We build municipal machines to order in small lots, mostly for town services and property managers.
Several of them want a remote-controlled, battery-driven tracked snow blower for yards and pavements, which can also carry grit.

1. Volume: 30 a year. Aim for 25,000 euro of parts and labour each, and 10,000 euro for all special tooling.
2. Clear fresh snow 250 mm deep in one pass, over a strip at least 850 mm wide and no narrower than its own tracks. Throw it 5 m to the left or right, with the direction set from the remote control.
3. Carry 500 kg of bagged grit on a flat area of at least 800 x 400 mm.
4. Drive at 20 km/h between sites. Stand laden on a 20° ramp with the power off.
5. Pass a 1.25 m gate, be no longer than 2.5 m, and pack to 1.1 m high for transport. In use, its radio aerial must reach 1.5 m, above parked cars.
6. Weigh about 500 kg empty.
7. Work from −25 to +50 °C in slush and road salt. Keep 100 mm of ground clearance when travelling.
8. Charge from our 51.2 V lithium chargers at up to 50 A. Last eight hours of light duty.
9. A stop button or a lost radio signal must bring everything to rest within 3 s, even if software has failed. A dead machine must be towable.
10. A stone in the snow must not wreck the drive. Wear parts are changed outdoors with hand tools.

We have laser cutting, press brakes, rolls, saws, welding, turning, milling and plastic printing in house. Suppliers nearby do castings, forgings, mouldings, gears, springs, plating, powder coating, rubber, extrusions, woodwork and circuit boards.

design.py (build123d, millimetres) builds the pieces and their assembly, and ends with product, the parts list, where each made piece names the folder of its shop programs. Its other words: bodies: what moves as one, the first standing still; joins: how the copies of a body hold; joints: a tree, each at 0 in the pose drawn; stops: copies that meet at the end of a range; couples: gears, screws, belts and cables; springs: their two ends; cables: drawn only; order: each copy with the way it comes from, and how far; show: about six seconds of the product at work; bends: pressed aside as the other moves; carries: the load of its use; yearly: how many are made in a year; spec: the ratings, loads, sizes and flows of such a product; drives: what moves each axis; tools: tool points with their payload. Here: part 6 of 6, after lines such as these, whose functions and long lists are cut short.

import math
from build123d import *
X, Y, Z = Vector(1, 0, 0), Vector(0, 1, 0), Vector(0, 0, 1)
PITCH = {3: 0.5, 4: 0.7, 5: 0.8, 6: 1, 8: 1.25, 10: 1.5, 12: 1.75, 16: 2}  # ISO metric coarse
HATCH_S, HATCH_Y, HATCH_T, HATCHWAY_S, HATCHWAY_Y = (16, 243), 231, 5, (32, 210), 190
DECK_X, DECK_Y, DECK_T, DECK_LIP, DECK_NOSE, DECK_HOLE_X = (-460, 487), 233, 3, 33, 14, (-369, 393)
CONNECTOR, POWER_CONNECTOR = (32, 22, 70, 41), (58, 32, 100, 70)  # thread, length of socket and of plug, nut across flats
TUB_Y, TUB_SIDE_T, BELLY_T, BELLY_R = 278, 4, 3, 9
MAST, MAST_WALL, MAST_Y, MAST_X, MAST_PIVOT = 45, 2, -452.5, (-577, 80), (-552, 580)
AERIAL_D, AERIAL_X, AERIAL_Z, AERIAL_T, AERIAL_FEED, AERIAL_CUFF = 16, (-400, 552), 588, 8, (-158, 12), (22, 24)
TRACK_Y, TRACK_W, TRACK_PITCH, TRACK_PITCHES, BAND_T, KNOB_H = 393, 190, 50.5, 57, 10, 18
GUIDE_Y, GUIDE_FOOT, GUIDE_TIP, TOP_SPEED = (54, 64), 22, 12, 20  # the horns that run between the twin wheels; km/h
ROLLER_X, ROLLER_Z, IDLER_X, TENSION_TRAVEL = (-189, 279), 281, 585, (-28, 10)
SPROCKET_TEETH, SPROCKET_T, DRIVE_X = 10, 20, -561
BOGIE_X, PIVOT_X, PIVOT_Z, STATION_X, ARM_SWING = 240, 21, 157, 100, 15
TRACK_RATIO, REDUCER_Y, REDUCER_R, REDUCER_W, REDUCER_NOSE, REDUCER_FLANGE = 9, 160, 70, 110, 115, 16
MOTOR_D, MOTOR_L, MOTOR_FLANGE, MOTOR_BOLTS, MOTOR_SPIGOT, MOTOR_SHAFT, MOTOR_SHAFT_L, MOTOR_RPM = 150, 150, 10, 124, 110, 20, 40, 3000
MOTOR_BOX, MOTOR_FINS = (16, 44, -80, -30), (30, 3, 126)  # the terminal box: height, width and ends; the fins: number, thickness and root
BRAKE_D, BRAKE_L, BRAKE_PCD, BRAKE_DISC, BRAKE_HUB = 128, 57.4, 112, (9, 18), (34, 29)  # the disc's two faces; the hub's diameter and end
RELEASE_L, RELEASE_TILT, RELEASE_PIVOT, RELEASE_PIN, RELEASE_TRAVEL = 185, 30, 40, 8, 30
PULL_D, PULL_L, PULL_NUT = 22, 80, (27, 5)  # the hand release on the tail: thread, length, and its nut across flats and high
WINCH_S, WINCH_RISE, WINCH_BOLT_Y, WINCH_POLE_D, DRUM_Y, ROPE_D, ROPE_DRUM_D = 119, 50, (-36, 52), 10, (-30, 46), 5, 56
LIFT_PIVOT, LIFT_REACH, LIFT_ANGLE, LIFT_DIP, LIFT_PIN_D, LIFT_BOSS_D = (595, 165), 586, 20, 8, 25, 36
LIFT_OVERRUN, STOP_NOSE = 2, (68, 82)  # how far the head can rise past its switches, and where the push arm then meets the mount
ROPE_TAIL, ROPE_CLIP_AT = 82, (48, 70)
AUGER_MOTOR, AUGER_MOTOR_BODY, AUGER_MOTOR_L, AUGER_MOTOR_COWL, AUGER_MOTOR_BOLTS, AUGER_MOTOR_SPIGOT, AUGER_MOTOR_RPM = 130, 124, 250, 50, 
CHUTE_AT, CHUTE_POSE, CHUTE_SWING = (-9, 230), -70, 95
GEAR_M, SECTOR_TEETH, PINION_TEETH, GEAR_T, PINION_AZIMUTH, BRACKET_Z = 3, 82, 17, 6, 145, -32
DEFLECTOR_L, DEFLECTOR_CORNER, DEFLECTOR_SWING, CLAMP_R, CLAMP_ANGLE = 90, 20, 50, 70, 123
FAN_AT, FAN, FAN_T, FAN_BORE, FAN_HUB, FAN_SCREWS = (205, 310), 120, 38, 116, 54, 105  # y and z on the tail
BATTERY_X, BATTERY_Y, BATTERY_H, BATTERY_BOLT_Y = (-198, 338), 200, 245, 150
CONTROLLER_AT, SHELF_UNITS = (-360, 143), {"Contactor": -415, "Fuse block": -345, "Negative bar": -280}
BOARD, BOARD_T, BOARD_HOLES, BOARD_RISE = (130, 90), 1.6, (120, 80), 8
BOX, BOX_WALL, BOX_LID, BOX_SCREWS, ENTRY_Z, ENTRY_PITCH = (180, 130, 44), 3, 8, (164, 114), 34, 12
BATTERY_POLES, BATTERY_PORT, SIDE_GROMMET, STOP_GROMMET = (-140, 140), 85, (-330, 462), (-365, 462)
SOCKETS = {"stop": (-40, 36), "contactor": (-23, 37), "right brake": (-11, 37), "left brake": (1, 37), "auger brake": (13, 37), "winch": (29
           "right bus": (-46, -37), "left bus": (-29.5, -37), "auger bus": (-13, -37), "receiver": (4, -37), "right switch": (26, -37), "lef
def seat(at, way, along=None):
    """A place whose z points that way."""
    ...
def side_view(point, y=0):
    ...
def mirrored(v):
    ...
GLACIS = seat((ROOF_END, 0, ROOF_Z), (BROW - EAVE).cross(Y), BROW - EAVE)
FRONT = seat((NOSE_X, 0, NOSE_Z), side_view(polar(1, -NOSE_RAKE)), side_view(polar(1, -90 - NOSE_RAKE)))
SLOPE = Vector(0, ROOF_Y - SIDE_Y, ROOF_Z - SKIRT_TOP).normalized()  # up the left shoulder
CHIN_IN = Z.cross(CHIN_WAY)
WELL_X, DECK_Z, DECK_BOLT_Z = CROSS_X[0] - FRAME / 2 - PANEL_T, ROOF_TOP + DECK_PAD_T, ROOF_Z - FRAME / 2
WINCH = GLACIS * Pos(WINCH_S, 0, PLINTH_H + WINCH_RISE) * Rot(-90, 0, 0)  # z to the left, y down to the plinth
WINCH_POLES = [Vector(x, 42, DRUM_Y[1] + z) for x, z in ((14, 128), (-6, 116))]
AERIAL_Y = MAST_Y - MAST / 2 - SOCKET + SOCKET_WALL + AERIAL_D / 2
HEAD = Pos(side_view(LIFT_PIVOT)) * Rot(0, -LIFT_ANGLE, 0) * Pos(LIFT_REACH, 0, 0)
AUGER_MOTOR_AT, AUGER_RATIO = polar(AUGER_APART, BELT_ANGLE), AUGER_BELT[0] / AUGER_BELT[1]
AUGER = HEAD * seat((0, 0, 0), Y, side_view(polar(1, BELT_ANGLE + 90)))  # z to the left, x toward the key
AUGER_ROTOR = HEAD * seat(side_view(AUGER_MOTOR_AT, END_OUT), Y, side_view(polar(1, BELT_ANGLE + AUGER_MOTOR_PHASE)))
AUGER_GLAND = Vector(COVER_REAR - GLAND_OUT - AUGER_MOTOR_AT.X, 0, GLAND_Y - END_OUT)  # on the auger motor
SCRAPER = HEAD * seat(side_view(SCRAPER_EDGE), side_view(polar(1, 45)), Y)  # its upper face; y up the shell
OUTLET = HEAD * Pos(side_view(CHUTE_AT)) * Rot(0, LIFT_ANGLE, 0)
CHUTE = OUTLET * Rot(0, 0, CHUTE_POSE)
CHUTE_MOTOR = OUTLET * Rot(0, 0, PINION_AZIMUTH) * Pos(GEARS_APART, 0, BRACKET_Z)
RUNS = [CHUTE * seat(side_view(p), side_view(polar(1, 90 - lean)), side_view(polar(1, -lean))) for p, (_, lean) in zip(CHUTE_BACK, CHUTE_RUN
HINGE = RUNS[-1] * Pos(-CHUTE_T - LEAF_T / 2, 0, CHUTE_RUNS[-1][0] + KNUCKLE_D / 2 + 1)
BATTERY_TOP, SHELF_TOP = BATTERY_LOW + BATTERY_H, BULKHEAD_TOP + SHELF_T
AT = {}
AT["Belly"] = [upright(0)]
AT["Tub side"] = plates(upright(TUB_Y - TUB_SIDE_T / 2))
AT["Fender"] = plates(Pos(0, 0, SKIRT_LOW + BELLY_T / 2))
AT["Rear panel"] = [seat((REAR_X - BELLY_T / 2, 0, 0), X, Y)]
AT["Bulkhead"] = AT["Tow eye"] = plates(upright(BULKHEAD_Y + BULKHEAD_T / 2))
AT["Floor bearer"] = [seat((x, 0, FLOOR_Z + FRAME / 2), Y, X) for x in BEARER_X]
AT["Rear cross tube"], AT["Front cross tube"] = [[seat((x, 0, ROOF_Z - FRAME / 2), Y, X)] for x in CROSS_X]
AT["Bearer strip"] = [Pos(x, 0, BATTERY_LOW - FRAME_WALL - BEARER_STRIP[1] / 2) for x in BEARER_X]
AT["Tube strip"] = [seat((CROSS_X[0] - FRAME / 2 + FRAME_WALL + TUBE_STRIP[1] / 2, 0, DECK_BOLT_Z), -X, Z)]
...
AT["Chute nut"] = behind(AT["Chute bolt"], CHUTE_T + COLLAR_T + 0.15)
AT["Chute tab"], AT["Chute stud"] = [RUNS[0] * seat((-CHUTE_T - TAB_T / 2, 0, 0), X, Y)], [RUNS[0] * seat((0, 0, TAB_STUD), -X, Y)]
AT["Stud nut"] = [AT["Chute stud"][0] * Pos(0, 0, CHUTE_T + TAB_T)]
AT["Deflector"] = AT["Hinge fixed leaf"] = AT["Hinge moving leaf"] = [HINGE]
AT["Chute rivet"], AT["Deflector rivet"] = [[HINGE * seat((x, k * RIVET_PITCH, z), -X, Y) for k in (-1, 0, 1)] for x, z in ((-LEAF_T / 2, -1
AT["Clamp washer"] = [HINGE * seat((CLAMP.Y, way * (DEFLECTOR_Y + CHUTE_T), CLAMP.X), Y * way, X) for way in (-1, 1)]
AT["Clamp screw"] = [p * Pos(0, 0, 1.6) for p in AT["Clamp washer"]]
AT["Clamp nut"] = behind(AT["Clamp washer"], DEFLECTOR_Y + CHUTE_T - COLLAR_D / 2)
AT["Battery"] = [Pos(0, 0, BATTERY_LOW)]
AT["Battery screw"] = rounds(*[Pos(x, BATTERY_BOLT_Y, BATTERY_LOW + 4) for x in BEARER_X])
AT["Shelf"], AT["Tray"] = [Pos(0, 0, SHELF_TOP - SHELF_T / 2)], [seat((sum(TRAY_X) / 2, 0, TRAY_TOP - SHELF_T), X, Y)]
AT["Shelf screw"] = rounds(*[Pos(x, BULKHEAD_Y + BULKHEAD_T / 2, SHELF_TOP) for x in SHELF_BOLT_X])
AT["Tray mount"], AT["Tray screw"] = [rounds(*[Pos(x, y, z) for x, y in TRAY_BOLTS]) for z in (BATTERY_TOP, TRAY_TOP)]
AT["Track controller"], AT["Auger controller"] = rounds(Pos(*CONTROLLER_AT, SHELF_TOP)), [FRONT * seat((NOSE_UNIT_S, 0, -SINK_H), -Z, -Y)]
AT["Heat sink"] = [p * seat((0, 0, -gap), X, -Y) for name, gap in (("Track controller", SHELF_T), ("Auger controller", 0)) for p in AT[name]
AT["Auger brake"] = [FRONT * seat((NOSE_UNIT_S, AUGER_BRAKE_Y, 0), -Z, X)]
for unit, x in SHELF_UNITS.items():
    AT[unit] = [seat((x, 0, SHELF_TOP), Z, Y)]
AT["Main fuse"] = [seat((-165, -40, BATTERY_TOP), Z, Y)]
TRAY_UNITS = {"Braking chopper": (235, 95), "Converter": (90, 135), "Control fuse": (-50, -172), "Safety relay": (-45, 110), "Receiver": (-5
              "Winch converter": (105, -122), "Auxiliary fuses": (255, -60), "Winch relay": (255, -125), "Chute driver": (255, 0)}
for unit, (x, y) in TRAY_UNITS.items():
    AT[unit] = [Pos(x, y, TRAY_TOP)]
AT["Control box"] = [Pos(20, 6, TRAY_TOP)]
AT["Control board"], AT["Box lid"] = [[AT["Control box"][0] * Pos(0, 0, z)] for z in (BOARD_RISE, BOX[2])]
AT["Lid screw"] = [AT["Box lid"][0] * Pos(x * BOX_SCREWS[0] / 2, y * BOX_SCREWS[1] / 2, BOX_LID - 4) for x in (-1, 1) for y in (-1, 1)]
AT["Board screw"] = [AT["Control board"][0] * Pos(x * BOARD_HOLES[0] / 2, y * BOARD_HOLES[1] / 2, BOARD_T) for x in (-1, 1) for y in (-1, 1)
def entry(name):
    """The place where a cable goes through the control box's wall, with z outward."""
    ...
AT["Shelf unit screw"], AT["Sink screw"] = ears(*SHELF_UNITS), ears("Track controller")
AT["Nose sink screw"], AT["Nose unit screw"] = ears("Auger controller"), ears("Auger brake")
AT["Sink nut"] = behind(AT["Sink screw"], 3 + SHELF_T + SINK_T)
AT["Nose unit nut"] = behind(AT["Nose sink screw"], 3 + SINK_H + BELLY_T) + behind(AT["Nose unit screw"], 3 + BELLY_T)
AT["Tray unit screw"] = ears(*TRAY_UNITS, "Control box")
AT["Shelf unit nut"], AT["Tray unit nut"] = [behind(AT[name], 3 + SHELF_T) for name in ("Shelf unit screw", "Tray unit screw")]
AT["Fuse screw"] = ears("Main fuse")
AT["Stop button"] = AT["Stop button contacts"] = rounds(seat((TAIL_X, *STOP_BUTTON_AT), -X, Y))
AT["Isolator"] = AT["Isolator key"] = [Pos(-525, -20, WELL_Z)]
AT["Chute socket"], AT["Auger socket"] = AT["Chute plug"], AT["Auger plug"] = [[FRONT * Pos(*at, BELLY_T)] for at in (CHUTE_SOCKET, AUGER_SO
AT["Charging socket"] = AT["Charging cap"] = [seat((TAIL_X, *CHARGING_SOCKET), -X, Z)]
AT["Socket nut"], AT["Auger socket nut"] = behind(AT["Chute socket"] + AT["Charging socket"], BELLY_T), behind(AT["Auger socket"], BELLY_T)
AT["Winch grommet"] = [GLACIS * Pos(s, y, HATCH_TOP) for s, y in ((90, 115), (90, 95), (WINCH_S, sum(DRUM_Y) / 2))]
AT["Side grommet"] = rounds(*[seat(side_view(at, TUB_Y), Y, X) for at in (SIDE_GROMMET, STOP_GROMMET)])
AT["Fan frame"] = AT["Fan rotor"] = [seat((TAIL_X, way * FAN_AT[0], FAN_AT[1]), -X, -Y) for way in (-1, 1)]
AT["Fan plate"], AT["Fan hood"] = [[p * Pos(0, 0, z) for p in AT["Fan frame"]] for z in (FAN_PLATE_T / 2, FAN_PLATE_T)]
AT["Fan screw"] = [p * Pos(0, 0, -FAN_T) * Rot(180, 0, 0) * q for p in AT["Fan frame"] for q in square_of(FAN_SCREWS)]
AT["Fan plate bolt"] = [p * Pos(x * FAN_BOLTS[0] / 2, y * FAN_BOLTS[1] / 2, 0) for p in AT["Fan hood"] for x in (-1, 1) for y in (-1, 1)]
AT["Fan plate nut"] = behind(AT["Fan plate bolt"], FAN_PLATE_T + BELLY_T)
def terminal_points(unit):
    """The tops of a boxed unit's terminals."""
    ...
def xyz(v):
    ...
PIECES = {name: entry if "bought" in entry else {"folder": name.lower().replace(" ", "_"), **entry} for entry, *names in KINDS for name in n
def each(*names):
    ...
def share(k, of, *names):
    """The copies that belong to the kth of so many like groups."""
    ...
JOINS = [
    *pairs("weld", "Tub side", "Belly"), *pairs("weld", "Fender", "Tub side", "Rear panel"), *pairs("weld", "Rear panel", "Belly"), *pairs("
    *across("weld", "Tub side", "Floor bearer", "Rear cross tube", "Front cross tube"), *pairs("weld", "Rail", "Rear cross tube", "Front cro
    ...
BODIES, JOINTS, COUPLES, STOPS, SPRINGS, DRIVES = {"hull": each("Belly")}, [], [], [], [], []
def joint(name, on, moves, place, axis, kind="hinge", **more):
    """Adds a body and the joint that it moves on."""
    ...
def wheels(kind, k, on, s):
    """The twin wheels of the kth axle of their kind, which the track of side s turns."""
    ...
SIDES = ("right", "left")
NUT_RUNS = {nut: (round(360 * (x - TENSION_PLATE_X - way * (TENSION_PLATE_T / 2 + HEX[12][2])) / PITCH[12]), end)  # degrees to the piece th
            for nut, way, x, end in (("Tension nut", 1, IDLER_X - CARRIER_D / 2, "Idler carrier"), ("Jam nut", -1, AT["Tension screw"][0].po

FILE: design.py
for s, side in enumerate(SIDES):
    joint(f"{side} track", "hull", [*share(s, 2, "Drive shaft", "Bearing unit ring", "Inner unit ring", "Ring screw", "Reducer output", "Reducer key", "Hub key", "Sprocket hub", "Sprocket wheel",
                                           "Sprocket washer", "Sprocket bolt", "Disc spacer", "Guard disc", "Face disc", "Disc bolt", "Shaft washer", "Shaft bolt"), each("Wheel set screw")[s]],
          AT["Sprocket hub"][s], Y)
    joint(f"{side} motor", "hull", share(s, 2, "Track motor rotor", "Reducer input", "Brake disc"), AT["Track motor"][s], X * (2 * s - 1))
    COUPLES.append({"follows": f"{side} motor", "drive": f"{side} track", "ratio": TRACK_RATIO, "between": share(s, 2, "Reducer input", "Reducer output"), "unit": True})
    DRIVES.append({"joint": f"{side} track", "by": share(s, 2, "Track motor", "Track motor rotor"), "rated": round(0.95 * TRACK_RATIO * 9550 * 3 / MOTOR_RPM), "peak": 240,  # 3 kW, less the reducer's loss
                   "speed": round(TOP_SPEED / 3.6 * 1000 * 360 / (SPROCKET_TEETH * TRACK_PITCH)), "brake": True})  # the motor gives its rated torque to 10 km/h, and its rated power beyond
    joint(f"{side} release", "hull", share(s, 2, "Release handle"), AT["Release handle"][s], -X, "slide", range=[0, RELEASE_TRAVEL])
    joint(f"{side} brake lever", "hull", share(s, 2, "Brake lever"), AT["Brake lever"][s], Plane(AT["Brake lever"][s]).y_dir)
    COUPLES.append({"follows": f"{side} brake lever", "drive": f"{side} release", "ratio": round(math.degrees(1 / RELEASE_L), 2), "cable": True})
    STOPS += [{"joint": f"{side} release", "at": end, "between": share(s, 2, "Release handle", "Release body")} for end in (0, RELEASE_TRAVEL)]
    joint(f"{side} fan", "hull", share(s, 2, "Fan rotor"), AT["Fan rotor"][s], X)
    for k in range(4 * s, 4 * s + 4):
        name, arm = f"arm {k + 1}", ARMS[k]
        joint(name, "hull", share(k, 8, "Arm cheek", "Pivot tube", "Arm bush", "Spring seat", "Wheel axle", "Road wheel bearing inner", "Road wheel bolt"), arm, Plane(arm).z_dir * (1 if Plane(arm).y_dir.Z > 0 else -1),
              range=[-ARM_SWING, ARM_SWING])
        wheels("Road wheel", k, name, s)
        SPRINGS.append({"copy": share(s, 2, "Rear spring", "Front spring")[k % 4], "from": [name, xyz(SPRING_FEET[k].position)], "to": ["hull", xyz(SPRING_HEADS[k].position)]})
        STOPS += [{"joint": name, "at": ARM_SWING, "between": share(k, 8, "Spring seat", "Bump stop")},
                  {"joint": name, "at": -ARM_SWING, "between": [each("Arm cheek")[2 * k], each("Stop bar")[k // 2]]}]
    for k in (2 * s, 2 * s + 1):
        wheels("Roller", k, "hull", s)
    # The two nuts are run back along the screw to free the idler. The front one jacks it forward, and both are then drawn against the plate to lock it.
    joint(f"{side} tensioner", "hull", share(s, 2, "Idler axle", "Idler carrier", "Tension screw", "Idler bearing inner", "Idler bolt") + share(3 * s + 2, 6, "Wheel spacer", "Inner wheel bolt"),
          AT["Idler axle"][s], X, "slide", range=list(TENSION_TRAVEL), after={f"{side} {nut.lower()}": turn for nut, (turn, _) in NUT_RUNS.items()}, holds_by=share(s, 2, "Tension nut", "Tension plate"))
    for nut, (turn, end) in NUT_RUNS.items():
        joint(f"{side} {nut.lower()}", f"{side} tensioner", share(s, 2, nut), AT[nut][s], X, "screw", pitch=PITCH[12], range=sorted([0, turn]))
        STOPS.append({"joint": f"{side} {nut.lower()}", "at": turn, "between": share(s, 2, nut, end)})
    STOPS += [{"joint": f"{side} tensioner", "at": end, "between": share(s, 2, "Idler axle", "Beam outer plate")} for end in TENSION_TRAVEL]
    wheels("Idler", s, f"{side} tensioner", s)

joint("mast", "hull", [*each("Mast", "Mast sleeve", "Aerial socket", "Socket screw", "Aerial rod", "Aerial frame", "Cable tie"), "Lead grommet-2"], AT["Mast bolt"][0], -Y,
      range=[0, 90], holds_by=each("Mast outer cheek", "Mast sleeve"))
joint("lift", "hull", each("Lift boss", "Lift bush", "Push arm", "Buffer pad", "Push tube", "Strut", "Push bolt", "Push shim", "Push nut", "Hitch bolt", "Hitch shim", "Hitch nut", "Hitch sleeve", "Sleeve shim",
                           "Rope end", "Rope clip", "Shell", "End plate left", "End plate right", "Head rib", "Hitch lug", "Cable stay", "Scraper", "Scraper bolt", "Scraper nut", "Skid", "Skid rear bracket",
                           "Skid front bracket", "Skid washer", "Skid bolt", "Skid nut", "Auger bearing outer", "Auger circlip", "Closed housing", "Open housing", "Housing bolt", "Housing nut", "Auger belt",
                           "Auger motor", "Auger motor bolt", "Cradle plate", "Cradle base", "Base nut", "Cradle bolt", "Cradle nut", "Cover", "Cover end", "Cover baffle", "Cover rear bolt",
                           "Cover front bolt", "Cover nut", "Guard rim", "Guard face", "Guard post", "Guard bolt", "Outlet", "Outlet ring", "Slip ring", "Chute motor bracket",
                           "Chute motor", "Chute motor screw", "Gear guard", "Gear lid", "Gear guard screw"),
      AT["Lift boss"][0], -Y, range=[-LIFT_ANGLE - LIFT_DIP, LIFT_OVERRUN])
joint("winch", "hull", each("Winch drum"), WINCH, -Y)
joint("auger", "lift", [*each("Auger tube", "Auger hub", "Flight left", "Flight right", "Paddle", "Idle stub", "Drive stub", "Shear bolt", "Shear nut", "Auger bearing inner", "Auger key",
                              "Auger sleeve", "Auger pulley"), "Wheel set screw-3"], AUGER, Y)
joint("auger motor", "lift", each("Auger motor rotor", "Auger pinion", "Pinion set screw"), AUGER_ROTOR, Y)
joint("chute", "lift", each("Chute flange", "Collar", "Chute handle", "Chute sector", "Keeper", "Keeper bolt", "Keeper nut", "Chute foot", "Chute middle", "Chute top", "Chute bolt", "Chute nut",
                            "Chute tab", "Chute stud", "Stud nut", "Hinge fixed leaf", "Chute rivet", "Clamp washer", "Clamp screw", "Clamp nut"),
      OUTLET, Z, range=[-CHUTE_SWING - CHUTE_POSE, CHUTE_SWING - CHUTE_POSE])
joint("chute pinion", "lift", each("Chute motor shaft", "Chute pinion", "Pinion washer", "Pinion screw"), CHUTE_MOTOR, Z)
joint("deflector", "chute", each("Deflector", "Hinge moving leaf", "Deflector rivet"), HINGE, Plane(HINGE).y_dir, range=[0, DEFLECTOR_SWING], holds_by=["Clamp washer-1", "Deflector-1"])
ROPE_LEVER = (ROPE_EYE - side_view(LIFT_PIVOT)).cross(ROPE_WAY).length
COUPLES += [
    {"follows": "winch", "drive": "lift", "ratio": round(2 * ROPE_LEVER / (ROPE_DRUM_D + ROPE_D), 1), "cable": True},  # the rope only pulls, and its lever changes a little with the lift
    {"follows": "auger motor", "drive": "auger", "between": each("Auger pinion", "Auger pulley"), "belt": "Auger belt-1"},
    {"follows": "chute pinion", "drive": "chute", "ratio": -SECTOR_TEETH / PINION_TEETH, "between": each("Chute pinion", "Chute sector")},
]
STOPS += [{"joint": "mast", "at": 0, "between": each("Mast", "Mast rest")}, {"joint": "mast", "at": 90, "between": each("Mast", "Mast stop")},
          {"joint": "lift", "at": -LIFT_ANGLE - LIFT_DIP, "between": ["Buffer pad-1", "Lift buffer-1"]}, {"joint": "lift", "at": LIFT_OVERRUN, "between": ["Push arm-1", "Mount-1"]},
          *[{"joint": "deflector", "at": end, "between": ["Deflector-1", "Clamp screw-1"]} for end in (0, DEFLECTOR_SWING)]]
DRIVES += [
    {"joint": "lift", "by": each("Winch", "Winch drum"), "rated": 900, "peak": round(4.5 * ROPE_LEVER, -2), "speed": 7, "brake": True},  # at its converter's 60 A the winch stalls with 4.5 kN
    {"joint": "auger", "by": each("Auger motor", "Auger motor rotor"), "rated": round(0.97 * AUGER_RATIO * 9550 * 4 / AUGER_MOTOR_RPM), "peak": 105,
     "speed": round(6 * AUGER_MOTOR_RPM / AUGER_RATIO)},  # the bolts shear at 190 N m
    {"joint": "chute", "by": each("Chute motor", "Chute motor shaft"), "rated": 22, "peak": 44, "speed": 30, "brake": True},  # it has no brake: its worm locks itself
]


def put(copies, *path):
    """A step of the assembly; the path leads from the copies' place outward."""
    return [{"put": copies, "from": xyz(path[0].normalized()), "travel": round(path[0].length, 1)} if len(path) == 1 else {"put": copies, "path": [xyz(move) for move in path]}]


def fit(*names, travel=40, only=None):
    """Steps for pieces that go in along their own axis, those of one direction together."""
    steps = []
    for name in names:
        ways = {}
        for copy, place in zip(each(name), AT[name]):
            if only is None or copy in only:
                ways.setdefault(tuple(xyz(Plane(place).z_dir)), []).append(copy)
        steps += [step for way, copies in ways.items() for step in put(copies, Vector(way) * travel)]
    return steps


def group(name, first, *steps):
    return [{"group": name, "steps": [{"put": first}, *[step for some in steps for step in some]]}]


def one_by_one(way, *names):
    return [step for name in names for step in put(each(name), way)]

def way_of(place, x=0, y=0, z=0):
    return (place * Pos(x, y, z)).position - place.position


UP, OUT = Z * 700, (-Y, Y)


def wheels_on(s, end):
    """The outer or the inner wheel of each axle, and its bolt."""
    way, bolts = OUT[s] * (80, -80)[end], share(s, 2, "Road wheel bolt")[end::2] + (share(s, 2, "Inner wheel bolt") if end else share(s, 2, "Roller bolt", "Idler bolt"))
    return [*put([copy for kind in WHEELS for name in (kind, f"{kind} bearing outer", f"{kind} bearing inner") for copy in share(s, 2, name)[end::2]], way),
            *(put(share(s, 2, "Wheel spacer"), way) if end else []), *put(bolts, way)]


def running_gear(s):
    """A beam with its arms and inner wheels, built on the bench. Its nuts are welded in the tub, so it goes on and off from outside."""
    mine, out, steps = lambda *names: share(s, 2, *names), OUT[s], []
    for k in range(4 * s, 4 * s + 4):
        part = lambda name: share(k, 8, name)
        steps += group(f"arm {k + 1}", part("Arm cheek")[:1], put(part("Pivot tube") + part("Wheel axle"), Y * 200), put(part("Arm cheek")[1:], way_of(ARMS[k], z=100)),
                       put(part("Spring seat"), Z * 40), fit("Arm bush", only=part("Arm bush")))
    steps += group(f"{SIDES[s]} beam", mine("Beam inner plate"), put(mine("Beam spacer"), out * -120), put(mine("Spring plate", "Tension plate"), out * 120), put(mine("Beam outer plate"), out * 40),
                   put(mine("Bump post"), Z * 150), put(mine("Stop bar", "Roller axle"), out * 200), put(mine("Bump stop"), Z * -200), put(mine("Rear spring", "Front spring"), Z * -200),
                   *[put([f"@arm {k + 1}"], Z * -30 + X * 10 * STATIONS[k % 4][1], Z * -200) for k in range(4 * s, 4 * s + 4)],
                   put(mine("Pivot washer"), out * 20), put(mine("Pivot pin"), out * 130), put(mine("Pivot nut"), out * -60), put(mine("Idler carrier"), X * 80), put(mine("Idler axle"), out * 200),
                   put(mine("Tension nut"), Z * 80), put(mine("Jam nut"), Z * 80), put(mine("Tension screw"), X * -105, Z * 80), wheels_on(s, 1))
    return steps + put([f"@{SIDES[s]} beam"], out * 300) + put(mine("Beam bolt"), out * 220)


def track_drive(s):
    """The gear motor is lowered into the tub and slid back, and the shaft goes through it from outside."""
    mine, out = lambda *names: share(s, 2, *names), OUT[s]
    return [
        *put(mine("Bearing unit", "Bearing unit ring"), out * -15, UP), *group(f"{SIDES[s]} seal", mine("Seal plate"), put(mine("Shaft seal"), out * -20)), *put([f"@{SIDES[s]} seal"], out * 300),
        *put(mine("Seal plate bolt"), out * 300), *put(mine("Seal plate nut"), out * -25, UP),
        *group(f"{SIDES[s]} gear motor", mine("Reducer", "Reducer output", "Reducer input"), put(mine("Track motor", "Track motor rotor"), X * 60), put(mine("Motor screw"), X * 180),
               put(mine("Brake", "Brake disc", "Brake lever"), X * 60), put(mine("Brake screw"), X * 90)),
        *put([f"@{SIDES[s]} gear motor"], X * 455, out * -60, UP), *put(mine("Drive shaft"), out * 400), *put(mine("Reducer key"), out * -102, UP), *put([each("Wheel set screw")[s]], UP),
        *put(mine("Inner bearing unit", "Inner unit ring"), out * -42, UP), *put(mine("Unit bolt"), out * -50, UP), *fit("Ring screw", only=mine("Ring screw")),
        *put(mine("Torque nut"), out * 25, UP), *put(mine("Torque bolt"), out * -72, UP),
    ]


def track_and_wheels(s):
    """The endless track is slid on from the side while sprocket and outer wheels are off, so that its horns have nothing to climb."""
    mine, out = lambda *names: share(s, 2, *names), OUT[s]
    return [
        *put(mine("Track"), out * 250), *put(mine("Hub key"), Z * 20, out * 200),
        *group(f"{SIDES[s]} sprocket", mine("Sprocket hub"), put(mine("Sprocket wheel")[:1], out * -40), put(mine("Sprocket washer"), out * -20), put(mine("Sprocket bolt"), out * -50),
               put(mine("Sprocket wheel")[1:], out * 40)),
        *put([f"@{SIDES[s]} sprocket"], out * 250), *wheels_on(s, 0),
        *[step for name in ("Disc spacer", "Guard disc", "Face disc", "Disc bolt", "Shaft washer", "Shaft bolt") for step in put(mine(name), out * 140)],
    ]


FORWARD, OFF_GLACIS, OFF_SHOULDER, HEAD_UP, HEAD_BACK = way_of(FRONT, z=1), way_of(GLACIS, z=1), mirrored(X.cross(SLOPE) * -1), way_of(HEAD, z=1), way_of(HEAD, x=-1)
KEEPER_WAYS = {0: [Y * -150], 3: [way_of(AT["Keeper"][3], x=4, y=25), way_of(AT["Keeper"][3], x=40)]}  # past the shell's lip and the gear guard
ORDER = [
    {"put": each("Belly")}, *fit("Fan plate nut", travel=10), *one_by_one(UP, "Tub side", "Bulkhead"), *put(each("Tow eye"), X * -60),
    *[step for tube, bar in zip(each("Floor bearer", "Rear cross tube"), each("Bearer strip", "Tube strip")) for step in group(tube, [tube], put([bar], Y * 500)) + put([f"@{tube}"], UP)],
    *one_by_one(UP, "Wall post", "Short wall post", "Beam nut", "Front cross tube", "Rail", "Fender", "Rear panel", "Rib", "Nose post", "Nose rib", "Skirt backing", "Corner backing"),
    *fit("Side grommet", travel=20), *track_drive(0), *track_drive(1), *running_gear(0), *running_gear(1), *track_and_wheels(0), *track_and_wheels(1),
    *fit("Stop button", "Charging socket", "Charging cap", "Auger socket", "Auger socket nut"), *put(each("Stop button contacts") + ["Socket nut-2"], X * 70, UP),
    *put(each("Release body", "Release handle"), X * -100), *put(each("Release nut"), X * 90, UP),
    *[step for s in (0, 1) for step in group(f"{SIDES[s]} fan", share(s, 2, "Fan plate"), put(share(s, 2, "Fan hood"), X * -50), put(share(s, 2, "Fan frame", "Fan rotor"), X * 50),
                                             put(share(s, 2, "Fan screw"), X * 50)) + put([f"@{SIDES[s]} fan"], X * -60)], *fit("Fan plate bolt", travel=60),
    *group("shelf", each("Shelf"), put(each("Track controller", *SHELF_UNITS), Z * 80), put(each("Heat sink")[:2], Z * -80), fit("Shelf unit screw", "Shelf unit nut", "Sink screw", "Sink nut", travel=80)),
    *put(["@shelf"], Z * 10, X * 32, UP), *fit("Shelf screw", travel=300), *put(each("Battery"), UP), *fit("Battery screw", "Tray mount", "Main fuse", "Fuse screw", travel=400),
    *group("tray", each("Tray"), put(each(*TRAY_UNITS, "Control box"), Z * 80),
           fit("Tray unit screw", "Tray unit nut", "Control board", "Board screw", "Box lid", "Lid screw", travel=80)),
    *put(["@tray"], UP), *fit("Tray screw", travel=200),
    *group("front", each("Front plate"), fit("Chute socket"), fit("Socket nut", only=["Socket nut-1"])), *put(["@front"], FORWARD * 100), *fit("Front bolt"),
    *[step for s in (0, 1) for step in group(f"{SIDES[s]} mount", share(s, 2, "Mount"), put(share(s, 2, "Mount inner ear", "Mount outer ear"), (X - Z) * 100), put(share(s, 2, "Buffer seat"), Z * -50))
      + put([f"@{SIDES[s]} mount"], (X - Z * 0.7) * 150)],
    *fit("Mount bolt", "Chin bolt", travel=60),
    *[step for name in ("Chin washer", "Chin nut") for s in (0, 1) for step in put(share(s, 2, name), side_view(CHIN_IN) * 25, OUT[s] * -120, UP)],
    *[step for s in (0, 1) for step in put(share(s, 2, "Mount nut"), FORWARD * -25, OUT[s] * -120, UP) + put(share(s, 2, "Lift switch"), way_of(AT["Lift switch"][s], z=30), OUT[s] * -120, UP)],
    *put(["Heat sink-3"], FORWARD * -100, UP), *put(each("Auger controller", "Auger brake"), FORWARD * -100, UP),
    *put(each("Nose sink screw", "Nose unit screw"), FORWARD * -100, UP), *fit("Nose unit nut", travel=30),
    *group("mast bracket", each("Mast foot"), put(each("Mast outer cheek", "Mast inner cheek"), Z * 100), put(each("Mast stop"), Y * -80)),
    *group("mast rest", each("Rest foot"), put(each("Mast rest"), Z * 100)),
    *group("right shoulder", each("Shoulder right"), put(["@mast bracket"], OFF_SHOULDER * 60), fit("Bracket bolt", "Bracket nut")),
    *group("left shoulder", each("Shoulder left"), put(each("Corner lug"), Z * 60)),
    *put(["@right shoulder"], OFF_SHOULDER * 100), *put(["@left shoulder"], mirrored(OFF_SHOULDER) * 100), *put(["@mast rest"], OFF_SHOULDER * 60),
    *[step for s in (0, 1) for name in ("Skirt", "Nose skirt", "Corner facet") for step in put(share(s, 2, name), way_of(AT[name][s], z=100 * (2 * s - 1)))],
    *fit("Skirt bolt", "Shoulder bolt", "Foot bolt", "Nose skirt bolt", "Corner bolt", travel=30),
    *group("roof", each("Roof"), put(each("Well"), Z * -100), put(each("Well wall"), Z * -100), put(each("Deck pad"), Z * 20),
           put(each("Deck gasket", "Blanking plug", "Stub aerial") + ["Lead grommet-1"], Z * 120),
           put(each("Stub aerial nut", "Isolator"), Z * -120), put(each("Isolator key"), Z * 120)),
    *put(["@roof"], UP), *fit("Roof bolt"), *put(each("Glacis"), OFF_GLACIS * 100), *fit("Glacis bolt"),
    *group("winch", each("Plinth"), put(each("Winch", "Winch drum"), OFF_GLACIS * 100), fit("Winch bolt", travel=70), put(each("Terminal boot"), OFF_GLACIS * -20)),
    *group("hatch", each("Hatch"), put(each("Hatch pad"), OFF_GLACIS * -20), fit("Winch grommet"), put(["@winch"], OFF_GLACIS * 100), fit("Plinth bolt", "Plinth nut", travel=30)),
    *put(each("Hatch gasket"), OFF_GLACIS * 100), *put(["@hatch"], OFF_GLACIS * 100), *fit("Hatch bolt"),
    *group("deck", each("Deck"), put(each("Deck rib", "Deck hook"), Z * -100)), *put(["@deck"], X * -20, UP), *put(each("Deck bolt"), X * -30, UP),
    *group("aerial", each("Aerial rod"), put(each("Aerial frame"), X * 50)),
    *group("mast", each("Mast"), put(each("Mast sleeve", "Aerial socket") + ["Lead grommet-2"], Y * -60), put(["@aerial"], X * 700), fit("Socket screw"),
           [{"put": each("Cable tie"), "in_place": "tied"}]),
    *put(["@mast"], X * 20 + Z * 2, Z * 200), *fit("Mast washer", travel=10), *fit("Mast bolt", travel=100), *put(each("Mast nut"), Y * 25, Z * 100),
    *group("auger", each("Auger tube"), fit("Auger hub"), *[fit(name, travel=1100, only=[copy]) for name in ("Flight right", "Flight left") for copy in each(name)], fit("Paddle", travel=200)),
    *[step for s in (0, 1) for step in group(f"{SIDES[s]} skid", share(s, 2, "Skid"), put(share(s, 2, "Skid rear bracket", "Skid front bracket"), HEAD_UP * 100))],
    *group("idle end", each("Idle stub"), put(share(0, 2, "Auger bearing outer", "Auger bearing inner"), Y * -30)),
    *group("drive end", each("Open housing"), put(share(1, 2, "Auger bearing outer", "Auger bearing inner"), Y * -30), put(each("Auger circlip"), Y * -30),
           put(each("Drive stub"), Y * -80)),
    *group("cradle", each("Cradle plate"), put(each("Cradle base"), Y * -50), fit("Guard post", "Base nut")),
    *group("auger motor", each("Auger motor", "Auger motor rotor"), put(each("Auger pinion"), Y * 40), fit("Pinion set screw")),
    *group("cover", each("Cover"), put(each("Cover baffle"), Y * -130), *[put([copy], HEAD_UP * 15, way * 100) for copy, way in zip(each("Cover nut"), OUT)],
           put(each("Cover end"), Y * -30)),
    *group("guard", each("Guard face"), put(each("Guard rim"), Y * -50)),
    *group("turntable", each("Chute flange"), put(each("Collar", "Chute handle", "Chute tab"), Z * 120)),
    *group("chute", each("Chute foot"), put(each("Chute middle"), Z * 100), put(each("Chute top"), Z * 100), put(each("Chute stud"), way_of(RUNS[0], x=150)), fit("Clamp nut", travel=20),
           put(each("Hinge fixed leaf", "Hinge moving leaf"), way_of(HINGE, x=-40)), fit("Chute rivet"), put(each("Deflector"), way_of(HINGE, x=-120)), fit("Deflector rivet", "Clamp washer", "Clamp screw")),
    *group("push frame", each("Push tube"), put(each("Strut"), HEAD_UP * 50), *[put(share(s, 2, "Push arm"), OUT[s] * 50) for s in (0, 1)], put(each("Buffer pad"), HEAD_UP * -90),
           fit("Lift boss", travel=60), fit("Lift bush")),
    *group("rope end", each("Hitch sleeve"), put(each("Rope end"), Y * 40), put(each("Rope clip"), ROPE_WAY * 60)),

    *group("head", each("Shell"), put(each("End plate right"), Y * -50), put(each("End plate left"), Y * 50), put(each("Head rib", "Hitch lug", "Cable stay"), HEAD_BACK * 150),
           *[put(each(name), Z * 250) for name in ("Outlet", "Outlet ring")], put(each("Chute motor bracket"), way_of(CHUTE_MOTOR, x=30), Z * 100),
           put(each("Scraper"), way_of(SCRAPER, z=-30)), fit("Scraper bolt", "Scraper nut"),
           *[put([f"@{SIDES[s]} skid"], HEAD_UP * -200) for s in (0, 1)], fit("Skid washer", "Skid bolt", "Skid nut"), put(["@auger"], way_of(HEAD, x=450, z=-120)),
           put(["@idle end"], Y * -120), put(["@drive end"], Y * 120), fit("Shear bolt", travel=250), put(each("Shear nut"), way_of(AUGER, x=15), HEAD_UP * -50, HEAD_BACK * -300),
           put(each("Closed housing"), Y * -80), put(each("Housing nut"), HEAD_UP * -55, HEAD_BACK * -300), fit("Housing bolt"),
           put(["@cradle"], Y * 45, HEAD_UP * 200), fit("Cradle bolt"), fit("Cradle nut", travel=18), put(["@auger motor"], Y * -60, HEAD_UP * 200), fit("Auger motor bolt"),
           put(each("Auger sleeve"), Y * 60), put(each("Auger key"), way_of(AUGER, x=6), Y * 50), put(each("Auger pulley"), Y * 60),
           fit("Wheel set screw", travel=120, only=["Wheel set screw-3"]), [{"put": each("Auger belt"), "in_place": "wound"}],
           put(["@guard"], Y * 60), fit("Guard bolt"), put(["@cover"], HEAD_UP * 200), fit("Cover rear bolt"), fit("Cover front bolt", travel=15),
           put(each("Chute motor", "Chute motor shaft"), Z * -30, way_of(CHUTE_MOTOR, x=100)), fit("Chute motor screw", "Gear guard", "Chute pinion", "Pinion washer", "Pinion screw", "Slip ring", "Chute sector"),
           put(["@turntable"], Z * 200), fit("Gear lid", "Gear guard screw", travel=100),
           *[put([copy], *KEEPER_WAYS.get(k, [way_of(AT["Keeper"][k], x=40)])) for name in ("Keeper", "Keeper nut") for k, copy in enumerate(each(name))], fit("Keeper bolt"),
           put(["@chute"], way_of(RUNS[0], z=100)), fit("Stud nut", "Chute bolt", travel=20),
           *[put([copy], way_of(place, z=20), Z * 40, way_of(CHUTE, x=200)) for copy, place in zip(each("Chute nut"), AT["Chute nut"])],
           put(["@push frame"], HEAD_BACK * 150), put(each("Push shim", "Hitch shim"), HEAD_UP * 100), fit("Push bolt", "Push nut", travel=50),
           put(["@rope end"], Z * 60), put(each("Sleeve shim", "Hitch nut"), Z * 60), fit("Hitch bolt", travel=110)),
    *put(["@head"], X * 300), *put(each("Lift nut"), Z * -80), *fit("Lift pin", travel=100),
    *[step for s in (0, 1) for step in put(share(s, 2, "Lift buffer"), Z * 12, OUT[s] * 100)], *fit("Chute plug", "Auger plug"),
]


def terminal(name, k, copy=0):
    """A terminal of a boxed unit; the cable's lug is turned the way that it leaves."""
    return "hull", (AT[name][copy] * Pos(terminal_points("Motor controller" if "controller" in name else name)[k])).position, None


def on(body, place, point=(0, 0, 0), way=(0, 0, 1)):
    return body, (place * Pos(point)).position, way_of(place, *way)


def lifted(*point):
    return "lift", Vector(point), None


def socket(name):
    """From a socket of the control board out through the wall of its box."""
    return [on("hull", AT["Control board"][0], (*SOCKETS[name], BOARD_T)), *[on("hull", AT["Control box"][0] * entry(name), (0, 0, z)) for z in (-BOX_WALL - 2, 3)]]


def through(name, k, t):
    """Outward through a grommet."""
    return [on("hull", AT[name][k], (0, 0, z)) for z in (-t - 2, 2)]


def solder_side(name, connector, y=0):
    return on("hull", AT[name][0], (0, y, -connector[1] - 2), (0, 0, -1))


def cable(d, colour, *points):
    """From one terminal to the other; the bare points between them lie in the hull."""
    points = [p if isinstance(p, tuple) and isinstance(p[0], str) else ("hull", Vector(p), None) for p in points]
    legs = [Vector(), *[(b[1] - a[1]).normalized() for a, b in zip(points, points[1:])], Vector()]
    ways = [legs[k] + legs[k + 1] if way is None else way * (-1 if k == len(points) - 1 else 1) for k, (_, _, way) in enumerate(points)]
    return {"d": d, "finish": colour, "through": [[body, xyz(at), xyz(way.normalized())] for (body, at, _), way in zip(points, ways)]}


PLUS, MINUS, POWER, SIGNAL = "red rubber", "black rubber", "black rubber", "grey rubber"
POLES = [("hull", Vector(BATTERY_X[0] + 33, y, BATTERY_TOP + 14), None) for y in BATTERY_POLES]
PORT = [("hull", Vector(BATTERY_X[0] + 33, BATTERY_PORT + y, BATTERY_TOP + 14), Z) for y in (-5, 5)]
ISOLATOR_STUDS = [on("hull", AT["Isolator"][0], (0, y, -48), (1, 0, 0)) for y in (-13, 13)]
MOTOR_GLANDS = [on("hull", place, (MOTOR_D / 2 + MOTOR_BOX[0] / 2, up * MOTOR_BOX[1] / 2, sum(MOTOR_BOX[2:]) / 2), (0, up, 0)) for place, up in zip(AT["Track motor"], (1, -1))]
BRAKE_LEADS = [on("hull", place, (BRAKE_D / 4 + 10, 0, BRAKE_L)) for place in AT["Brake"]]
RELEASE_LEADS = [on("hull", place * seat((0, 0, 12 - PULL_L), way_of(place.inverse(), z=1)), (0, 0, 9.5)) for place in AT["Release body"]]
FAN_LEADS = [on("hull", place, (0, FAN / 2 - 1, -FAN_T), (0, 0, -1)) for place in AT["Fan frame"]]
STOP_TAGS = [on("hull", place, (0, 0, -47), (0, 0, -1)) for place in AT["Stop button"]]
SWITCH_LEADS = [on("hull", place, (0, 0, 34)) for place in AT["Lift switch"]]
WINCH_STUDS = [on("hull", WINCH, pole, (-1, 0, 0)) for pole in WINCH_POLES]
MAST_LEAD = [*[("mast", Vector(x, MAST_Y, 595), X) for x in (MAST_X[0], -535)], ("mast", Vector(-462, -446, 588), X), on("mast", AT["Lead grommet"][1]),
             ("mast", Vector(-390, -500, 600), None), ("mast", Vector(-270, -492, 608), X), ("mast", Vector(AERIAL_FEED[0], AERIAL_Y, AERIAL_Z + AERIAL_FEED[1]), Z - X * 1.5)]

# Rails
#   51.2 V, 235 A and 400 for seconds: battery, main fuse 400 A, isolator, contactor, fuse block; back by the negative bar. Each controller is set to draw 130 A from it at most.
#     Behind the contactor the braking chopper holds it to 60 V when the battery is full, cold or cut off while the motors turn; at top speed they would raise it to 95.
#   Charging, 50 A: from the socket to the battery's own port, whose BMS opens it only to a charger. So it charges with the isolator off.
#   12 V, 15 A: the converter, fed through the control fuse from between isolator and contactor. It supplies the board (8 A at most), and that the receiver and the safety relay.
#   Run 12 V, 1 A: the board's rail behind the safety relay's instant contact. It feeds the controllers' quick-stop inputs, the chute driver's enable and the winch relay's coils.
#   Safe 12 V, 6 A: the board's rail behind the delayed contact, with a fuse of its own. It feeds the contactor's coil, both brakes, the auger brake's coil and the controllers' enable inputs.
#     Either stop button, either brake release, the receiver (stop pressed, or signal lost) and the charging cap, when it is off, open both of the relay's channels.
#     Winch and chute stop at once, and the controllers brake tracks (3 m/s2) and auger into the battery. The board sets the brakes at standstill.
#     After 1.5 s the delayed contact takes the supply from every motor and sets all three brakes, without software; from top speed the track brakes end the stop. The contactor's mirror contact lets the relay reset.
#   12 V, 60 A: the winch converter, behind the contactor; 80 A fuse to the winch relay and 7.5 A to the chute driver.
#   3.3 V, 0.1 A: regulator on the board, for the processor and the bus driver.
# Track motors, 65 A and 210 peak in the phases: a controller each on the shelf, by one cable with phases, Hall sensors and thermistor.
# Fans, 0.4 A each at 48 V: the fan output of the track controller on their side. They run while the contactor is closed.
# Auger motor, 90 A and 220 peak: the controller in the nose, by the same kind of cable through the large plug. The auger brake hangs on its phases and, unless its coil is fed,
#   shorts them through resistors: 70 N m at the auger from full speed, which stops it in about a second.
# Brakes 2.5 A each, contactor coil 0.35 A, auger brake's coil 0.5 A: low-side switches on the board with 28 V clamps, so that they drop within 50 ms; a cable each. Winch relay coils 1 A.
# Winch motor: reversing relay, two leads through the hatch. The drum's pulses are counted from the top, and end the paying out where the push arms lie on their buffers.
# Chute motor, 2.5 A and 5 peak, and its absolute encoder, which needs no homing: the chute driver, by one cable through the small plug.
# Lift switches (a broken lead reads as "at the top"), drum sensor, receiver and the CAN bus of controllers and chute driver: sockets on the board. The receiver has a lead to each aerial.
CABLES = [
    cable(ROPE_D, "grey steel", on("winch", WINCH, (0, 0, 30), (0, 0, -1)), ("hull", ROPE_START, -ROPE_WAY), ("lift", ROPE_EYE + ROPE_WAY * ROPE_TAIL, ROPE_WAY)),
    *[cable(2, "grey steel", on(f"{side} brake lever", AT["Brake lever"][s], (RELEASE_L, 0, -5), (0, 0, -1)), on(f"{side} release", AT["Release handle"][s], (0, 0, 4 - PULL_L), (0, 0, -1)))
      for s, side in enumerate(SIDES)],
    cable(22, POWER, terminal("Auger controller", 1), (500, 22, 384), (462, 88, 412), (535, 140, 404), solder_side("Auger socket", POWER_CONNECTOR)),
    cable(13, POWER, terminal("Auger controller", 1), (572, -5, 405), (575, -95, 412), terminal("Auger brake", 0)),
    cable(22, POWER, on("hull", AT["Auger plug"][0], (0, 0, POWER_CONNECTOR[2])), (864, 181, 332), (899, 270, 385), lifted(925, 325, 480),
          on("lift", AT["Auger motor"][0], AUGER_GLAND, (-1, 0, 0))),
    cable(16, POWER, terminal("Track controller", 1), (-392, -200, 446), (-395, -240, 392), MOTOR_GLANDS[0]),
    cable(16, POWER, terminal("Track controller", 1, copy=1), (-392, 200, 446), (-395, 240, 392), MOTOR_GLANDS[1]),
    cable(4, POWER, terminal("Track controller", 0), (-480, -165, 437), (-580, -200, 385), FAN_LEADS[0]),
    cable(4, POWER, terminal("Track controller", 0, copy=1), (-480, 165, 437), (-580, 200, 385), FAN_LEADS[1]),
    cable(13, PLUS, POLES[0], (-166, -101, 456), terminal("Main fuse", 0)),
    cable(13, PLUS, terminal("Main fuse", 1), (-230, -2, 490), (-330, 25, 492), (-415, 52, 464), (-478, 18, 428), ISOLATOR_STUDS[1]),

    cable(13, PLUS, ISOLATOR_STUDS[0], (-490, -33, 423), (-448, -28, 454), terminal("Contactor", 0)),
    cable(13, PLUS, terminal("Contactor", 3), (-378, 8, 447), terminal("Fuse block", 2)),
    cable(13, MINUS, POLES[1], (-212, 108, 440), (-240, 40, 425), terminal("Negative bar", 3)),
    cable(9, PLUS, terminal("Fuse block", 0), (-353, -92, 443), terminal("Track controller", 2)),
    cable(9, PLUS, terminal("Fuse block", 5), (-353, 92, 443), terminal("Track controller", 2, copy=1)),
    cable(9, MINUS, terminal("Negative bar", 0), (-308, -88, 442), terminal("Track controller", 3)),
    cable(9, MINUS, terminal("Negative bar", 6), (-308, 88, 442), terminal("Track controller", 3, copy=1)),
    cable(9, PLUS, terminal("Fuse block", 3), (-280, 42, 468), (-190, 62, 506), (-60, 76, 513), (110, 86, 511), terminal("Braking chopper", 0)),
    cable(9, PLUS, terminal("Fuse block", 4), (-290, 78, 466), (-190, 160, 480), (-110, 181, 479), (-20, 183, 478), (100, 183, 478), (220, 183, 478), (305, 181, 478), (410, 125, 420), (470, 20, 335), terminal("Auger controller", 2)),
    cable(9, MINUS, terminal("Negative bar", 4), (-228, 85, 462), (-150, 140, 506), (0, 155, 508), (190, 140, 514), terminal("Braking chopper", 1)),
    cable(9, MINUS, terminal("Negative bar", 5), (-248, 105, 446), (-190, 170, 462), (-120, 184, 465), (-30, 185, 464), (100, 185, 464), (230, 185, 464), (335, 183, 464), (400, 125, 400), (465, 0, 320), terminal("Auger controller", 3)),
    cable(8, PLUS, terminal("Winch converter", 2), (179, -87, 512), terminal("Auxiliary fuses", 0)),
    cable(8, MINUS, terminal("Winch converter", 3), (198, -123, 509), terminal("Winch relay", 0)),
    cable(8, PLUS, terminal("Auxiliary fuses", 1), (247, -94, 495), terminal("Winch relay", 1)),
    cable(8, PLUS, terminal("Winch relay", 3), (359, -48, 499), (497, 80, 444), *through("Winch grommet", 0, HATCH_T), (570, 97, 565), (479, 113, 583), (519, 166, 602), WINCH_STUDS[0]),
    cable(8, MINUS, terminal("Winch relay", 4), (360, -70, 480), (500, 50, 445), *through("Winch grommet", 1, HATCH_T), (573, 98, 548), (511, 126, 567), (522, 162, 590), WINCH_STUDS[1]),
    cable(8, SIGNAL, terminal("Chute driver", 3), (371, 20, 474), (560, 80, 440), solder_side("Chute socket", CONNECTOR)),
    cable(8, SIGNAL, on("hull", AT["Chute plug"][0], (0, 0, CONNECTOR[2])), (842, 104, 387), lifted(861, 152, 427), lifted(789, 187, 491), on("lift", CHUTE_MOTOR, (132, 0, -19), (1, 0, 0))),
    cable(6, PLUS, PORT[0], (-215, 80, 478), (-398, 76, 461), (-478, 101, 440), solder_side("Charging socket", CONNECTOR, -5)),
    cable(6, MINUS, PORT[1], (-216, 91, 478), (-399, 101, 475), (-489, 114, 454), solder_side("Charging socket", CONNECTOR, 5)),
    cable(5, PLUS, terminal("Fuse block", 1), (-270, -48, 470), (-190, -68, 505), (-90, -84, 506), (10, -95, 510), terminal("Winch converter", 0)),
    cable(5, MINUS, terminal("Negative bar", 1), (-215, -42, 485), (-100, -58, 512), (30, -75, 514), terminal("Winch converter", 1)),
    cable(4, PLUS, terminal("Contactor", 0), (-330, -85, 482), (-170, -169, 481), terminal("Control fuse", 0)),
    cable(4, PLUS, terminal("Control fuse", 1), (-1, -110, 495), (15, -50, 510), (34, 71, 516), terminal("Converter", 0)),
    cable(4, MINUS, terminal("Negative bar", 2), (-215, 40, 465), (-140, 150, 488), (-1, 168, 495), terminal("Converter", 1)),
    cable(4, PLUS, terminal("Auxiliary fuses", 2), (252, -30, 484), terminal("Chute driver", 0)),
    cable(4, MINUS, terminal("Winch converter", 3), (205, -54, 515), terminal("Chute driver", 1)),
    cable(6, POWER, *socket("supply"), (147, 65, 487), (127, 115, 486), terminal("Converter", 2)),
    cable(6, POWER, *socket("stop"), (-99, 69, 494), (-70, 98, 505), terminal("Safety relay", 7)),
    cable(4, SIGNAL, *socket("relay"), (-114, 53, 486), (-72, 91, 495), terminal("Safety relay", 6)),
    cable(6, SIGNAL, terminal("Safety relay", 0), (-200, 156, 479), (-330, 215, 476), *through("Side grommet", 3, TUB_SIDE_T), (-420, 335, 465), (-560, 350, 475), STOP_TAGS[1]),
    cable(6, SIGNAL, terminal("Safety relay", 1), (-141, 10, 478), (-216, -129, 447), (-335, -215, 473), *through("Side grommet", 1, TUB_SIDE_T), (-421, -336, 465), (-560, -349, 473), STOP_TAGS[0]),
    cable(4, SIGNAL, terminal("Safety relay", 2), (-203, 107, 516), (-400, 114, 474), (-493, 114, 447), solder_side("Charging socket", CONNECTOR)),
    cable(4, SIGNAL, terminal("Safety relay", 3), (-200, 128, 497), (-400, 195, 482), (-545, 240, 472), RELEASE_LEADS[1]),
    cable(4, SIGNAL, terminal("Safety relay", 4), (-135, 45, 505), (-225, -105, 492), (-400, -195, 482), (-545, -240, 472), RELEASE_LEADS[0]),
    cable(4, SIGNAL, terminal("Safety relay", 5), (-115, 66, 522), (-215, 25, 510), (-350, 5, 478), terminal("Contactor", 2)),
    cable(5, SIGNAL, terminal("Safety relay", 8), (-18, 62, 511), (-26, -59, 510), terminal("Receiver", 3)),
    cable(5, SIGNAL, *socket("contactor"), (-150, -12, 492), (-235, -22, 497), (-350, -14, 470), terminal("Contactor", 1)),
    cable(5, SIGNAL, *socket("winch"), (170, -40, 491), (224, -85, 506), terminal("Winch relay", 2)),
    cable(5, SIGNAL, *socket("receiver"), (-108, -55, 485), (-74, -95, 481), terminal("Receiver", 2)),
    cable(5, SIGNAL, *socket("auger bus"), (160, 33, 490), (330, 33, 490), (430, -10, 410), (530, -58, 365), terminal("Auger controller", 4)),
    cable(5, SIGNAL, *socket("auger brake"), (210, 4, 503), (345, -14, 490), (450, -90, 380), (545, -138, 325), terminal("Auger brake", 1)),
    cable(5, SIGNAL, *socket("chute bus"), (200, 20, 489), terminal("Chute driver", 2)),
    cable(5, SIGNAL, *socket("right bus"), (-150, -50, 495), (-240, -112, 470), terminal("Track controller", 4)),
    cable(5, SIGNAL, *socket("left bus"), (-170, 55, 488), (-250, 112, 474), terminal("Track controller", 4, copy=1)),
    cable(5, SIGNAL, *socket("right brake"), (-170, -81, 495), (-213, -109, 419), (-212, -165, 345), BRAKE_LEADS[0]),
    cable(5, SIGNAL, *socket("left brake"), (-170, 45, 475), (-214, 95, 420), (-212, 165, 345), BRAKE_LEADS[1]),
    cable(4, SIGNAL, *socket("right switch"), (210, -31, 484), (350, -46, 460), (520, -190, 350), SWITCH_LEADS[0]),
    cable(4, SIGNAL, *socket("left switch"), (210, 32, 482), (350, 40, 460), (520, 190, 350), SWITCH_LEADS[1]),
    cable(4, SIGNAL, *socket("winch sensor"), (210, -12, 493), (400, 1, 471), (560, 8, 455), *through("Winch grommet", 2, HATCH_T), on("hull", WINCH, (0, WINCH_RISE, sum(DRUM_Y) / 2), (0, 1, 0))),
    cable(5, MINUS, terminal("Receiver", 0), (-131, -145, 494), (-290, -205, 476), *through("Side grommet", 0, TUB_SIDE_T), (-390, -365, 450), (-570, -385, 478), on("hull", AT["Lead grommet"][0]), (-624, -398, 588),
          (-626, -442, 598), *MAST_LEAD),
    cable(4, MINUS, terminal("Receiver", 1), (-110, -70, 513), (-204, 92, 514), (-311, 204, 482), *through("Side grommet", 2, TUB_SIDE_T),
          (-305, 360, 474), on("hull", AT["Stub aerial"][0], (0, 0, -13), (0, 0, -1))),
]

product = {
    "name": "Tracked robotic snow blower",
    "yearly": 30,
    "pieces": PIECES,
    "bodies": BODIES,
    "joins": JOINS,
    "joints": JOINTS,
    "stops": STOPS,
    "couples": COUPLES,
    "springs": SPRINGS,
    "bends": [list(pair) for pair in zip(each("Lift buffer"), each("Buffer pad"))],
    "drives": DRIVES,
    "tools": [{"on": "Deck-1", "at": [0, 0, DECK_Z + DECK_T], "payload_kg": 500}],
    "cables": CABLES,
    "order": ORDER,
    "show": [
        {"move": {"lift": 0.6 - LIFT_ANGLE, "chute": 10}, "seconds": 1.5},
        {"move": {"auger": 1440, "right track": 360, "left track": 360, "chute": 140, "deflector": 30}, "seconds": 3, "steady": True},
        {"move": {"lift": 0, "chute": 0, "deflector": 0}, "seconds": 1.5},
    ],
    "carries": [{"on": each("Deck"), "newtons": 4900}],
    "spec": {"grams": 500000, "volts": 51.2},
}
